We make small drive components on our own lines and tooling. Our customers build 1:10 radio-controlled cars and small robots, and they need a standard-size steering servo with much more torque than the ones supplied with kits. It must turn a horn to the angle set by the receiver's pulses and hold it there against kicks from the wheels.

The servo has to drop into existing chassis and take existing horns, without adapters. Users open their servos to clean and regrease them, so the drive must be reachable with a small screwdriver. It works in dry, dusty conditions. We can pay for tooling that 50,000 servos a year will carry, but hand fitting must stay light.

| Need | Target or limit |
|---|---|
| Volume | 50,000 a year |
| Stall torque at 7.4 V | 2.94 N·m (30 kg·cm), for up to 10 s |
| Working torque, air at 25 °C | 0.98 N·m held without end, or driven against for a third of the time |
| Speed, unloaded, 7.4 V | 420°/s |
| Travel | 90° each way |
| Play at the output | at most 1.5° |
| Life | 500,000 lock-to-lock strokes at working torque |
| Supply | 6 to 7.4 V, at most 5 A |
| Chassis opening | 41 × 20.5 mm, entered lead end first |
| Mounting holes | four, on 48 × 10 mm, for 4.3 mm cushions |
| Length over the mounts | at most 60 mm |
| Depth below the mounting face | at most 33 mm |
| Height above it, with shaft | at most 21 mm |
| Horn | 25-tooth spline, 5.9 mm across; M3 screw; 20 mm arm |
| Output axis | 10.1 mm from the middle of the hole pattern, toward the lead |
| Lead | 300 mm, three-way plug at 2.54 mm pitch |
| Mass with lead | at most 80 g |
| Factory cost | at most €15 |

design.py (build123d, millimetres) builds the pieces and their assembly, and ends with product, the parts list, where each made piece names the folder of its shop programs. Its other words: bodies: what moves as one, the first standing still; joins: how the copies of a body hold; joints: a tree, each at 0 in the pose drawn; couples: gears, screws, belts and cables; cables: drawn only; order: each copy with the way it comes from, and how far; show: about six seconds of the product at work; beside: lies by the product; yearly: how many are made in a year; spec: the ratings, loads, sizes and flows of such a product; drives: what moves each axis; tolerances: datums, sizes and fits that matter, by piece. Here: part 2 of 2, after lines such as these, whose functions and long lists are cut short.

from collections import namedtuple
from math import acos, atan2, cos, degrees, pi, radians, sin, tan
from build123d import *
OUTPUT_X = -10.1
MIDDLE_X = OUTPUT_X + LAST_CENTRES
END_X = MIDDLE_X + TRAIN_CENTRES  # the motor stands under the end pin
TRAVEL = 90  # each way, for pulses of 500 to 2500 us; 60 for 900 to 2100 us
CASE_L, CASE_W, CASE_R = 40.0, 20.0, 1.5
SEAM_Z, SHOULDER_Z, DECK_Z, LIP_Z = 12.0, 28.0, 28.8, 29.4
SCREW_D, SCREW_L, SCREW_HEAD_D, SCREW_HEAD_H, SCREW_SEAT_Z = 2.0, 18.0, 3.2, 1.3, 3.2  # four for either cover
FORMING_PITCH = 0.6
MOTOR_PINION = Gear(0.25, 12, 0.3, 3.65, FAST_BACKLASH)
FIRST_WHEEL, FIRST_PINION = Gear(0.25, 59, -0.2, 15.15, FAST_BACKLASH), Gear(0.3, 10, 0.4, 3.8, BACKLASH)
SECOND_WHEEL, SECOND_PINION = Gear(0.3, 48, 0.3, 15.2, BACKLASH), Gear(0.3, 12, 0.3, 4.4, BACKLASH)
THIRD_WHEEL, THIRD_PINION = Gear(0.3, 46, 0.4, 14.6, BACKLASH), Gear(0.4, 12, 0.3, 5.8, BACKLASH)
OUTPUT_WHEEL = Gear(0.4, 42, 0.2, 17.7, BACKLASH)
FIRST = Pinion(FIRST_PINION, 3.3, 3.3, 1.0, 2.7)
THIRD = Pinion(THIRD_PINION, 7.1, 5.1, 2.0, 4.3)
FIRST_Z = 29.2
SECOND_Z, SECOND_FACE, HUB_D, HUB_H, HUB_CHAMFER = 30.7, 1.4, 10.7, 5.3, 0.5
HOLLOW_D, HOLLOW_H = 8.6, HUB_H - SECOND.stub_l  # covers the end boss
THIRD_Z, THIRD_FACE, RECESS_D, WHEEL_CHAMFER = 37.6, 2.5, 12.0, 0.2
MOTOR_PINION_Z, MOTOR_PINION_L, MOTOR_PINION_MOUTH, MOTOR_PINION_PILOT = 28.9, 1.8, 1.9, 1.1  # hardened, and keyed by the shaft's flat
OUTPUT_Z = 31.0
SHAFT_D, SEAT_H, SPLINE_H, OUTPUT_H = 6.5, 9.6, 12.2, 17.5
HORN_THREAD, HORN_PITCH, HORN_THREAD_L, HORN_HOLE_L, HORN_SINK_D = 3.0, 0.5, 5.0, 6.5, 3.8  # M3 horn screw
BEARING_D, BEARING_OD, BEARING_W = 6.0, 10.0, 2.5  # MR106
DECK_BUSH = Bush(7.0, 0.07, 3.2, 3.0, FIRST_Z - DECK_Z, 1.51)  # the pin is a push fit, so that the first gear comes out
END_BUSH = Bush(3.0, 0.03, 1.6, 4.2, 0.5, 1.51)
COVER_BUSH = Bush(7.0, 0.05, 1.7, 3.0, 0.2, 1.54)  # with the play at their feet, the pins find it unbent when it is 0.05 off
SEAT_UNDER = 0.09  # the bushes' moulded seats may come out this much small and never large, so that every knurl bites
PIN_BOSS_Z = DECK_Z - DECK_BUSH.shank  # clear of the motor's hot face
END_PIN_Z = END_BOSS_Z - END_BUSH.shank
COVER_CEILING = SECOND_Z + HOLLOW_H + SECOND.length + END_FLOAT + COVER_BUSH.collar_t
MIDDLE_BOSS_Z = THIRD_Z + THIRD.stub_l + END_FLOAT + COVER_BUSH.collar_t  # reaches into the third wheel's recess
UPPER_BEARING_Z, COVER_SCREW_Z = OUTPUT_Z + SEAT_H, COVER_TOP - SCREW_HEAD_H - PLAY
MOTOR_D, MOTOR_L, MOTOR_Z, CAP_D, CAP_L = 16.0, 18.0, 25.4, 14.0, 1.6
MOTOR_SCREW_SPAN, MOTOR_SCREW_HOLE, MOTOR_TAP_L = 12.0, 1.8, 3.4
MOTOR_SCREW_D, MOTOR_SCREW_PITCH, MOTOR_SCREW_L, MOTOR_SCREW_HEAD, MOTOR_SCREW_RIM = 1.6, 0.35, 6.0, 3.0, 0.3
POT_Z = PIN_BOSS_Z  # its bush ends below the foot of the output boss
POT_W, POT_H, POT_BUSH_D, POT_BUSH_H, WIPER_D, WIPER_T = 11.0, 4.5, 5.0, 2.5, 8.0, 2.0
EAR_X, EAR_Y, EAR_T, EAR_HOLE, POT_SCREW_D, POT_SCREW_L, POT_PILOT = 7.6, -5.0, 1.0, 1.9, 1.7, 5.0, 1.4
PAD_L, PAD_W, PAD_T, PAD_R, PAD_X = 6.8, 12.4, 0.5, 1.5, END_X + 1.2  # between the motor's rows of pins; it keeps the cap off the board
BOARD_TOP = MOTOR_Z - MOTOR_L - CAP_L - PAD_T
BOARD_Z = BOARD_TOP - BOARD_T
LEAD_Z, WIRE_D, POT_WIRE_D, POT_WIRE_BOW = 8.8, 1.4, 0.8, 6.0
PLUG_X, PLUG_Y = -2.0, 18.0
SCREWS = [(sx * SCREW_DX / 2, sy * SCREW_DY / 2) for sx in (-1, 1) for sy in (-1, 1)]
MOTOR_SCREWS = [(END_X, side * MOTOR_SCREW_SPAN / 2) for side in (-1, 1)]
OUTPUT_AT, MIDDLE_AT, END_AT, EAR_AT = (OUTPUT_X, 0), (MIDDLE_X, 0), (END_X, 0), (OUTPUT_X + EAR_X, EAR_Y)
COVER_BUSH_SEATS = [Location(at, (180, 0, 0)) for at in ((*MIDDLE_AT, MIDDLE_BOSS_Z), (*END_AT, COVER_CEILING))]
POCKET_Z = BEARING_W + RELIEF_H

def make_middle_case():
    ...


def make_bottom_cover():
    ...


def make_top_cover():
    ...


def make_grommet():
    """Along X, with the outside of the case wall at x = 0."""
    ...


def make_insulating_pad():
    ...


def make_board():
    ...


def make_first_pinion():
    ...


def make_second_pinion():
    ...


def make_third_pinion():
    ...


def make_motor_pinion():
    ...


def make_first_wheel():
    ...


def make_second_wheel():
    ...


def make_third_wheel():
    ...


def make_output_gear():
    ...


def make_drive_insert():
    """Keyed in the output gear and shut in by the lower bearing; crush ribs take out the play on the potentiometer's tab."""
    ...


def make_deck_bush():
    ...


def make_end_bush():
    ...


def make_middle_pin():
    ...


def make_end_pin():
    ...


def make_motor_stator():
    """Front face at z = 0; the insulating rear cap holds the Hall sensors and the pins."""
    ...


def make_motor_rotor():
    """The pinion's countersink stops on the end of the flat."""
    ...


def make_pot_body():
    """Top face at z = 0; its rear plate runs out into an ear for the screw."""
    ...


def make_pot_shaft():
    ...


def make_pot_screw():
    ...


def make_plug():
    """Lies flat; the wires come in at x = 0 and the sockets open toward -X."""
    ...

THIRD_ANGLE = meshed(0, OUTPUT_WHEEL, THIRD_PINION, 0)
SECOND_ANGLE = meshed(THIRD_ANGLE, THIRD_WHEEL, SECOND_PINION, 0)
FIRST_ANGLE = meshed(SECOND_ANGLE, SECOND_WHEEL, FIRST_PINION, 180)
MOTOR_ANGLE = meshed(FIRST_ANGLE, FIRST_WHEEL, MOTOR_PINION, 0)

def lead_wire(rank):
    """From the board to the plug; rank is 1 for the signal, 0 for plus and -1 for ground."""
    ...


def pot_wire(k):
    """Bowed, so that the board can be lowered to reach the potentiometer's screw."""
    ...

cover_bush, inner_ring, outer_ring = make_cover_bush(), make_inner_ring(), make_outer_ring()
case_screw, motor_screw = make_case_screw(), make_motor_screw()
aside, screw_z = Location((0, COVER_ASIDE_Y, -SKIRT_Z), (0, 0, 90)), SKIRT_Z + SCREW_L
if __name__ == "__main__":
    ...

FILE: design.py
    assembly = Compound(children=[
        Location() * make_middle_case(),  # Middle case-1
        Location() * make_bottom_cover(),  # Bottom cover-1
        *[Location((*at, SCREW_SEAT_Z), (180, 0, 0)) * case_screw for at in SCREWS],  # Case screw
        Location((-CASE_L / 2, 0, LEAD_Z)) * make_grommet(),  # Grommet-1
        Location((PLUG_X, PLUG_Y, 0)) * make_plug(),  # Plug-1
        Location((PAD_X, 0, BOARD_TOP)) * make_insulating_pad(),  # Insulating pad-1
        Location((0, 0, BOARD_Z)) * make_board(),  # Board-1
        Location((*END_AT, MOTOR_Z)) * make_motor_stator(),  # Motor stator-1
        Location((*END_AT, MOTOR_Z), (0, 0, MOTOR_ANGLE)) * make_motor_rotor(),  # Motor rotor-1
        Location((*END_AT, MOTOR_PINION_Z), (0, 0, MOTOR_ANGLE)) * make_motor_pinion(),  # Motor pinion-1
        *[Location((*at, DECK_Z)) * motor_screw for at in MOTOR_SCREWS],  # Motor screw
        Location((*OUTPUT_AT, POT_Z)) * make_pot_body(),  # Potentiometer body-1
        Location((*OUTPUT_AT, POT_Z)) * make_pot_shaft(),  # Potentiometer shaft-1
        Location((*EAR_AT, POT_Z - POT_H - EAR_T), (180, 0, 0)) * make_pot_screw(),  # Potentiometer screw-1
        Location((*MIDDLE_AT, FIRST_Z), (180, 0, 0)) * make_deck_bush(),  # Deck bush-1
        Location((*END_AT, END_PIN_Z)) * make_end_bush(),  # End bush-1
        Location((*MIDDLE_AT, PIN_BOSS_Z)) * make_middle_pin(),  # Middle pin-1
        Location((*END_AT, END_PIN_Z)) * make_end_pin(),  # End pin-1
        Location((*MIDDLE_AT, FIRST_Z), (0, 0, FIRST_ANGLE)) * make_first_wheel(),  # First wheel-1
        Location((*MIDDLE_AT, FIRST_Z), (0, 0, FIRST_ANGLE)) * make_first_pinion(),  # First pinion-1
        Location((*END_AT, SECOND_Z), (0, 0, SECOND_ANGLE)) * make_second_wheel(),  # Second wheel-1
        Location((*END_AT, SECOND_Z + HOLLOW_H), (0, 0, SECOND_ANGLE)) * make_second_pinion(),  # Second pinion-1
        Location((*MIDDLE_AT, THIRD_Z), (0, 0, THIRD_ANGLE)) * make_third_wheel(),  # Third wheel-1
        Location((*MIDDLE_AT, THIRD_Z + THIRD.stub_l), (180, 0, -THIRD_ANGLE)) * make_third_pinion(),  # Third pinion-1
        Location((*OUTPUT_AT, OUTPUT_Z)) * make_output_gear(),  # Output gear-1
        Location((*OUTPUT_AT, OUTPUT_Z + POCKET_Z)) * make_drive_insert(),  # Drive insert-1
        *[Location((*OUTPUT_AT, z)) * inner_ring for z in (OUTPUT_Z, UPPER_BEARING_Z)],  # Bearing inner ring
        *[Location((*OUTPUT_AT, z)) * outer_ring for z in (OUTPUT_Z, UPPER_BEARING_Z)],  # Bearing outer ring
        aside * make_top_cover(),  # Top cover-1
        *[aside * seat * Location((0, 0, COVER_BUSH.collar_t), (180, 0, 0)) * cover_bush for seat in COVER_BUSH_SEATS],  # Cover bush
        *[aside * Location((*at, screw_z)) * case_screw for at in SCREWS],  # Cover screw
    ])


def made(folder, material, finish, **more):
    return {"folder": folder, "material": material, "finish": finish, **more}


def thread(male, d, pitch, start, end, y=0):
    return {"male": male, "d": d, "pitch": pitch, "from": [0, y, start], "to": [0, y, end]}


def hinge(name, body, x, z, **more):
    return {"name": name, "type": "hinge", "on": "case", "moves": body, "at": [x, 0, z], "axis": [0, 0, 1], **more}


def mesh(follows, drive, pinion, wheel, *between):
    return {"follows": follows, "drive": drive, "ratio": -wheel.teeth / pinion.teeth, "between": list(between)}


def seat_band(bush, at, low):
    """The size of a bush's seat, which runs up from this height."""
    return {"at": [*at, low + bush.shank / 2], "d": bush.seat, "size": [-SEAT_UNDER, 0]}


def put(*copies, way, travel, **more):
    return {"put": list(copies), "from": way, "travel": travel, **more}


CASE_PLASTIC, GEAR_STEEL = "PA6-GF30", "case-hardening steel 16MnCr5"
MOTOR = ("brushless inner-rotor motor 16 x 18 with Hall sensors, 10k thermistor in the winding, PBT rear cap and flatted shaft, "
         "7.4 V, 24200 rpm free, 12.2 mNm at 4.6 A")
GREASE = "synthetic gear grease with MoS2, NLGI 2, -40 to 150 C"  # 0.3 g in all
GAP_FILLER = "heat-conducting silicone putty, 1.2 W/m K"  # 0.5 g
POTENTIOMETER = "servo potentiometer 5k, 11 mm, 220 degrees of track, no end stops, 1 million cycles"
BEARING = "ball bearing MR106 6x10x2.5"
CASE_SCREW = {"bought": "thread-forming screw for plastics 2x18, small pan head", "finish": "zinc steel", "material": "steel", "grams": 0.42,
              "threads": [thread(True, SCREW_D, -FORMING_PITCH, 0, -SCREW_L)]}
COVER_SCREWS = [f"Cover screw-{k}" for k in (1, 2, 3, 4)]
RATED_NM, STALL_NM = 0.98, 2.94
ABOVE, BELOW = [0, 0, 1], [0, 0, -1]

product = {
    "name": "High-torque RC servo, 30 kg cm, top cover off",
    "yearly": 50000,
    "pieces": {
        "Middle case": made("middle_case", CASE_PLASTIC, "black plastic"),
        "Bottom cover": made("bottom_cover", CASE_PLASTIC, "black plastic"),
        "Top cover": made("top_cover", CASE_PLASTIC, "black plastic"),
        "Grommet": made("grommet", "rubber NBR", "black rubber"),
        "Insulating pad": made("insulating_pad", "silicone", "grey rubber"),
        "Board": made("board", "FR4", "green plastic"),
        "Motor pinion": made("motor_pinion", GEAR_STEEL, "steel"),
        "Deck bush": made("deck_bush", "brass C360", "brass"),
        "End bush": made("end_bush", "brass C360", "brass"),
        "Cover bush": made("cover_bush", "brass C360", "brass"),
        "First wheel": made("first_wheel", GEAR_STEEL, "steel"),
        "First pinion": made("first_pinion", GEAR_STEEL, "steel"),
        "Second wheel": made("second_wheel", GEAR_STEEL, "steel"),
        "Second pinion": made("second_pinion", GEAR_STEEL, "steel"),
        "Third wheel": made("third_wheel", GEAR_STEEL, "steel"),
        "Third pinion": made("third_pinion", GEAR_STEEL, "steel"),
        "Output gear": made("output_gear", GEAR_STEEL, "steel", threads=[thread(False, HORN_THREAD, HORN_PITCH, OUTPUT_H, OUTPUT_H - HORN_THREAD_L)]),
        "Drive insert": made("drive_insert", "acetal (POM)", "white plastic"),
        "Motor stator": {"bought": MOTOR, "finish": "steel", "material": "steel", "grams": 16.5,
                         "threads": [thread(False, MOTOR_SCREW_D, MOTOR_SCREW_PITCH, 0, -MOTOR_TAP_L, y) for _, y in MOTOR_SCREWS]},
        "Motor rotor": {"bought": MOTOR, "finish": "steel", "material": "steel", "grams": 4.2},
        "Potentiometer body": {"bought": POTENTIOMETER, "finish": "black plastic", "material": "PBT-GF30", "grams": 1.3},
        "Potentiometer shaft": {"bought": POTENTIOMETER, "finish": "black plastic", "material": "PBT-GF30", "grams": 0.3},
        "Bearing inner ring": {"bought": BEARING, "finish": "steel", "material": "bearing steel 100Cr6", "grams": 0.2},
        "Bearing outer ring": {"bought": BEARING, "finish": "steel", "material": "bearing steel 100Cr6", "grams": 0.4},
        "Middle pin": {"bought": "DIN5402 needle roller 1.5x15.8 G2, hardened 60 HRC and ground", "finish": "steel", "material": "bearing steel 100Cr6", "grams": 0.22},
        "End pin": {"bought": "DIN5402 needle roller 1.5x9.8 G2, hardened 60 HRC and ground", "finish": "steel", "material": "bearing steel 100Cr6", "grams": 0.14},
        "Case screw": CASE_SCREW,
        "Cover screw": CASE_SCREW,
        "Potentiometer screw": {"bought": "thread-forming screw for plastics 1.7x5, pan head", "finish": "zinc steel", "material": "steel", "grams": 0.14,
                                "threads": [thread(True, POT_SCREW_D, -FORMING_PITCH, 0, -POT_SCREW_L)]},
        "Motor screw": {"bought": "ISO7046 countersunk screw M1.6x6 with locking patch", "finish": "blackened steel", "material": "steel", "grams": 0.1,
                        "threads": [thread(True, MOTOR_SCREW_D, MOTOR_SCREW_PITCH, -1, -MOTOR_SCREW_L)]},
        "Plug": {"bought": "JR servo plug, 3 ways at 2.54 mm, on a 300 mm lead of 22 AWG", "finish": "black plastic", "material": "PA6", "grams": 0.8},
    },
    "bodies": {
        "case": ["Middle case-1"],
        "output": ["Output gear-1", "Drive insert-1", "Potentiometer shaft-1", "Bearing outer ring-1", "Bearing inner ring-2", "Bearing outer ring-2"],
        "third gear": ["Third wheel-1", "Third pinion-1"],
        "second gear": ["Second wheel-1", "Second pinion-1"],
        "first gear": ["First wheel-1", "First pinion-1"],
        "rotor": ["Motor rotor-1", "Motor pinion-1"],
    },
    "joins": [
        ["Deck bush-1", "Middle case-1", "press"], ["End bush-1", "Middle case-1", "press"],
        ["Cover bush-1", "Top cover-1", "press"], ["Cover bush-2", "Top cover-1", "press"],
        ["Bearing outer ring-1", "Output gear-1", "press"],  # pressed by that ring; no fit is made through the balls
        ["Drive insert-1", "Output gear-1", "press"], ["Drive insert-1", "Potentiometer shaft-1", "press"],
        ["First pinion-1", "First wheel-1", "press"], ["Second pinion-1", "Second wheel-1", "press"],
        ["Third pinion-1", "Third wheel-1", "press"],
        ["Motor pinion-1", "Motor rotor-1", "glue"],  # the flat drives; oil-proof retaining compound, good to 175 C, fills the play
        ["Board-1", "Motor stator-1", "solder"], ["Insulating pad-1", "Board-1", "glue"],
        # Pins and bearings slide into place and lie on their floors and shoulders; in use the top cover keeps them and the gears down.
        ["Middle pin-1", "Middle case-1", "rests"], ["End pin-1", "Middle case-1", "rests"],
        ["Bearing inner ring-1", "Middle case-1", "rests"], ["Bearing inner ring-2", "Output gear-1", "rests"],
    ],
    "tolerances": {
        "Middle case": {"features": [seat_band(DECK_BUSH, MIDDLE_AT, PIN_BOSS_Z), seat_band(END_BUSH, END_AT, END_PIN_Z)]},
        "Top cover": {"features": [seat_band(COVER_BUSH, MIDDLE_AT, MIDDLE_BOSS_Z), seat_band(COVER_BUSH, END_AT, COVER_CEILING)]},
    },
    "joints": [
        hinge("output", "output", OUTPUT_X, OUTPUT_Z + BEARING_W / 2, range=[-TRAVEL, TRAVEL]),
        hinge("third", "third gear", MIDDLE_X, THIRD_Z),
        hinge("second", "second gear", END_X, SECOND_Z + HUB_H),
        hinge("first", "first gear", MIDDLE_X, FIRST_Z + FIRST.stub_l),
        hinge("motor", "rotor", END_X, MOTOR_Z),
    ],
    # 3.5 x 3.83 x 4.8 x 4.92 = 317 : 1
    "couples": [
        mesh("third", "output", THIRD_PINION, OUTPUT_WHEEL, "Third pinion-1", "Output gear-1"),
        mesh("second", "third", SECOND_PINION, THIRD_WHEEL, "Second pinion-1", "Third wheel-1"),
        mesh("first", "second", FIRST_PINION, SECOND_WHEEL, "First pinion-1", "Second wheel-1"),
        mesh("motor", "first", MOTOR_PINION, FIRST_WHEEL, "Motor pinion-1", "First wheel-1"),
    ],
    # 2.8 mNm/A x (4.56 - 0.2) A = 12.2 mNm; x 317 x 0.94 for each of four greased stages (friction 0.1) = 3.02 N m.
    # 24,200 rpm / 317 = 0.13 s for 60 degrees, before drag in the train.
    "drives": [{"joint": "output", "by": ["Motor stator-1", "Motor rotor-1"], "rated": RATED_NM, "peak": STALL_NM, "speed": 420, "brake": False}],
    # Rails. VBAT: 6 to 7.4 V from the receiver, 0.2 A idle and at most 4.6 A, by the red and brown wires to J1.
    # +5V: 30 mA from regulator U2, for controller U1, the Hall sensors and the potentiometer.
    # Motor: half bridges Q1 to Q6 (12 A) and shunt R1, by its three phase pins soldered in M1.
    # U1 reads R1 and holds the current to 4.6 A at all times, at stall and on reversal.
    # Hall sensors and the winding's thermistor: inputs of U1, by the motor's six pins soldered in J2.
    # Potentiometer: analogue input of U1, by three wires to RV1.
    # Command pulse, 2.5 to 8.4 V high: by the orange wire to J1, and through level shifter Q10 to a timer input of U1.
    # There is no brake, fan or stop button; the host cuts the supply.
    # Heat leaves by the gap filler into the walls and by the pad into the board: 26 K/W to air at 25 C. The sums take hot copper and magnets.
    # Holding 0.98 N m needs 1.2 A at most, since the train's friction helps: 2.4 W and 86 C, without end.
    # Driving against it needs 1.7 A and 5.6 W, which the motor bears for three minutes from cold, or for half of the time.
    # When the thermistor reads 110 C, or the shunt shows 10 s of stall, U1 folds back to 1.3 A, which still holds the rated load;
    # at 125 C it switches off.
    "cables": [
        *[{"d": WIRE_D, "finish": f"{colour} plastic", "through": lead_wire(rank)} for rank, colour in ((1, "#f5a020"), (0, "#e0202a"), (-1, "#74362c"))],
        *[{"d": POT_WIRE_D, "finish": f"{colour} plastic", "through": pot_wire(k)} for k, colour in enumerate(("red", "white", "black"))],
    ],
    "order": [
        {"put": ["Middle case-1"]},
        put("Deck bush-1", "End bush-1", way=ABOVE, travel=8),
        {"group": "first gear", "steps": [{"put": ["First wheel-1"]}, put("First pinion-1", way=ABOVE, travel=5)]},
        # Each pin, and each gear's bore, end faces and teeth, is greased as it goes in.
        {"put": ["@first gear"], "path": [[0, 0, 0.4], [0, -22, 0]], "grease": GREASE},
        put("Middle pin-1", "End pin-1", way=ABOVE, travel=12, grease=GREASE),
        {"group": "motor", "steps": [{"put": ["Motor stator-1", "Motor rotor-1"]}, put("Motor pinion-1", way=ABOVE, travel=6)]},
        put("@motor", way=BELOW, travel=25),
        # Once the motor is screwed down, a bead of filler is laid from below between its can and each of the three walls beside it.
        put("Motor screw-1", "Motor screw-2", way=ABOVE, travel=15, filler=GAP_FILLER),
        put("Potentiometer body-1", "Potentiometer shaft-1", way=BELOW, travel=30),
        put("Potentiometer screw-1", way=BELOW, travel=20),
        # The lead, with plug and grommet on it, is soldered to the board first; grommet and plug stand at later steps
        {"group": "board", "steps": [{"put": ["Board-1"]}, put("Insulating pad-1", way=ABOVE, travel=5)]},
        put("@board", way=BELOW, travel=8),
        {"group": "bottom", "steps": [{"put": ["Bottom cover-1"]}, put("Grommet-1", way=ABOVE, travel=10)]},
        put("@bottom", way=BELOW, travel=14),
        put(*[f"Case screw-{k}" for k in (1, 2, 3, 4)], way=BELOW, travel=32),
        {"group": "second gear", "steps": [{"put": ["Second wheel-1"]}, put("Second pinion-1", way=ABOVE, travel=5)]},
        put("@second gear", way=ABOVE, travel=15, grease=GREASE),
        {"group": "output", "steps": [{"put": ["Output gear-1"]}, put("Drive insert-1", way=BELOW, travel=8),
                                      put("Bearing inner ring-1", "Bearing outer ring-1", way=BELOW, travel=6)]},
        put("@output", way=ABOVE, travel=14, grease=GREASE),
        {"group": "third gear", "steps": [{"put": ["Third wheel-1"]}, put("Third pinion-1", way=BELOW, travel=5)]},
        put("@third gear", way=ABOVE, travel=18, grease=GREASE),
        put("Bearing inner ring-2", "Bearing outer ring-2", way=ABOVE, travel=10),
        put("Plug-1", way=ABOVE, travel=10),
        # In use the top cover goes straight down over pins and bearing, and its screws are driven 5.8 into the middle case.
        {"group": "top", "steps": [{"put": ["Top cover-1"]}, put("Cover bush-1", "Cover bush-2", way=BELOW, travel=16)]},
        put("@top", way=ABOVE, travel=20),
        put(*COVER_SCREWS, way=ABOVE, travel=20),
    ],
    "beside": ["Top cover-1", "Cover bush-1", "Cover bush-2", *COVER_SCREWS],
    "show": [{"move": {"output": angle}, "seconds": seconds} for angle, seconds in ((60, 1), (-60, 1.5), (TRAVEL, 1.5), (-TRAVEL, 1.5), (0, 1))],
    "spec": {
        "grams": 65,
        "volts": 7.4,
        "watts": 34,  # at the current limit, for 10 s at most; 12 W at rated torque
        "loads": [{"joint": "output", "newton_metres": STALL_NM}],
    },
}
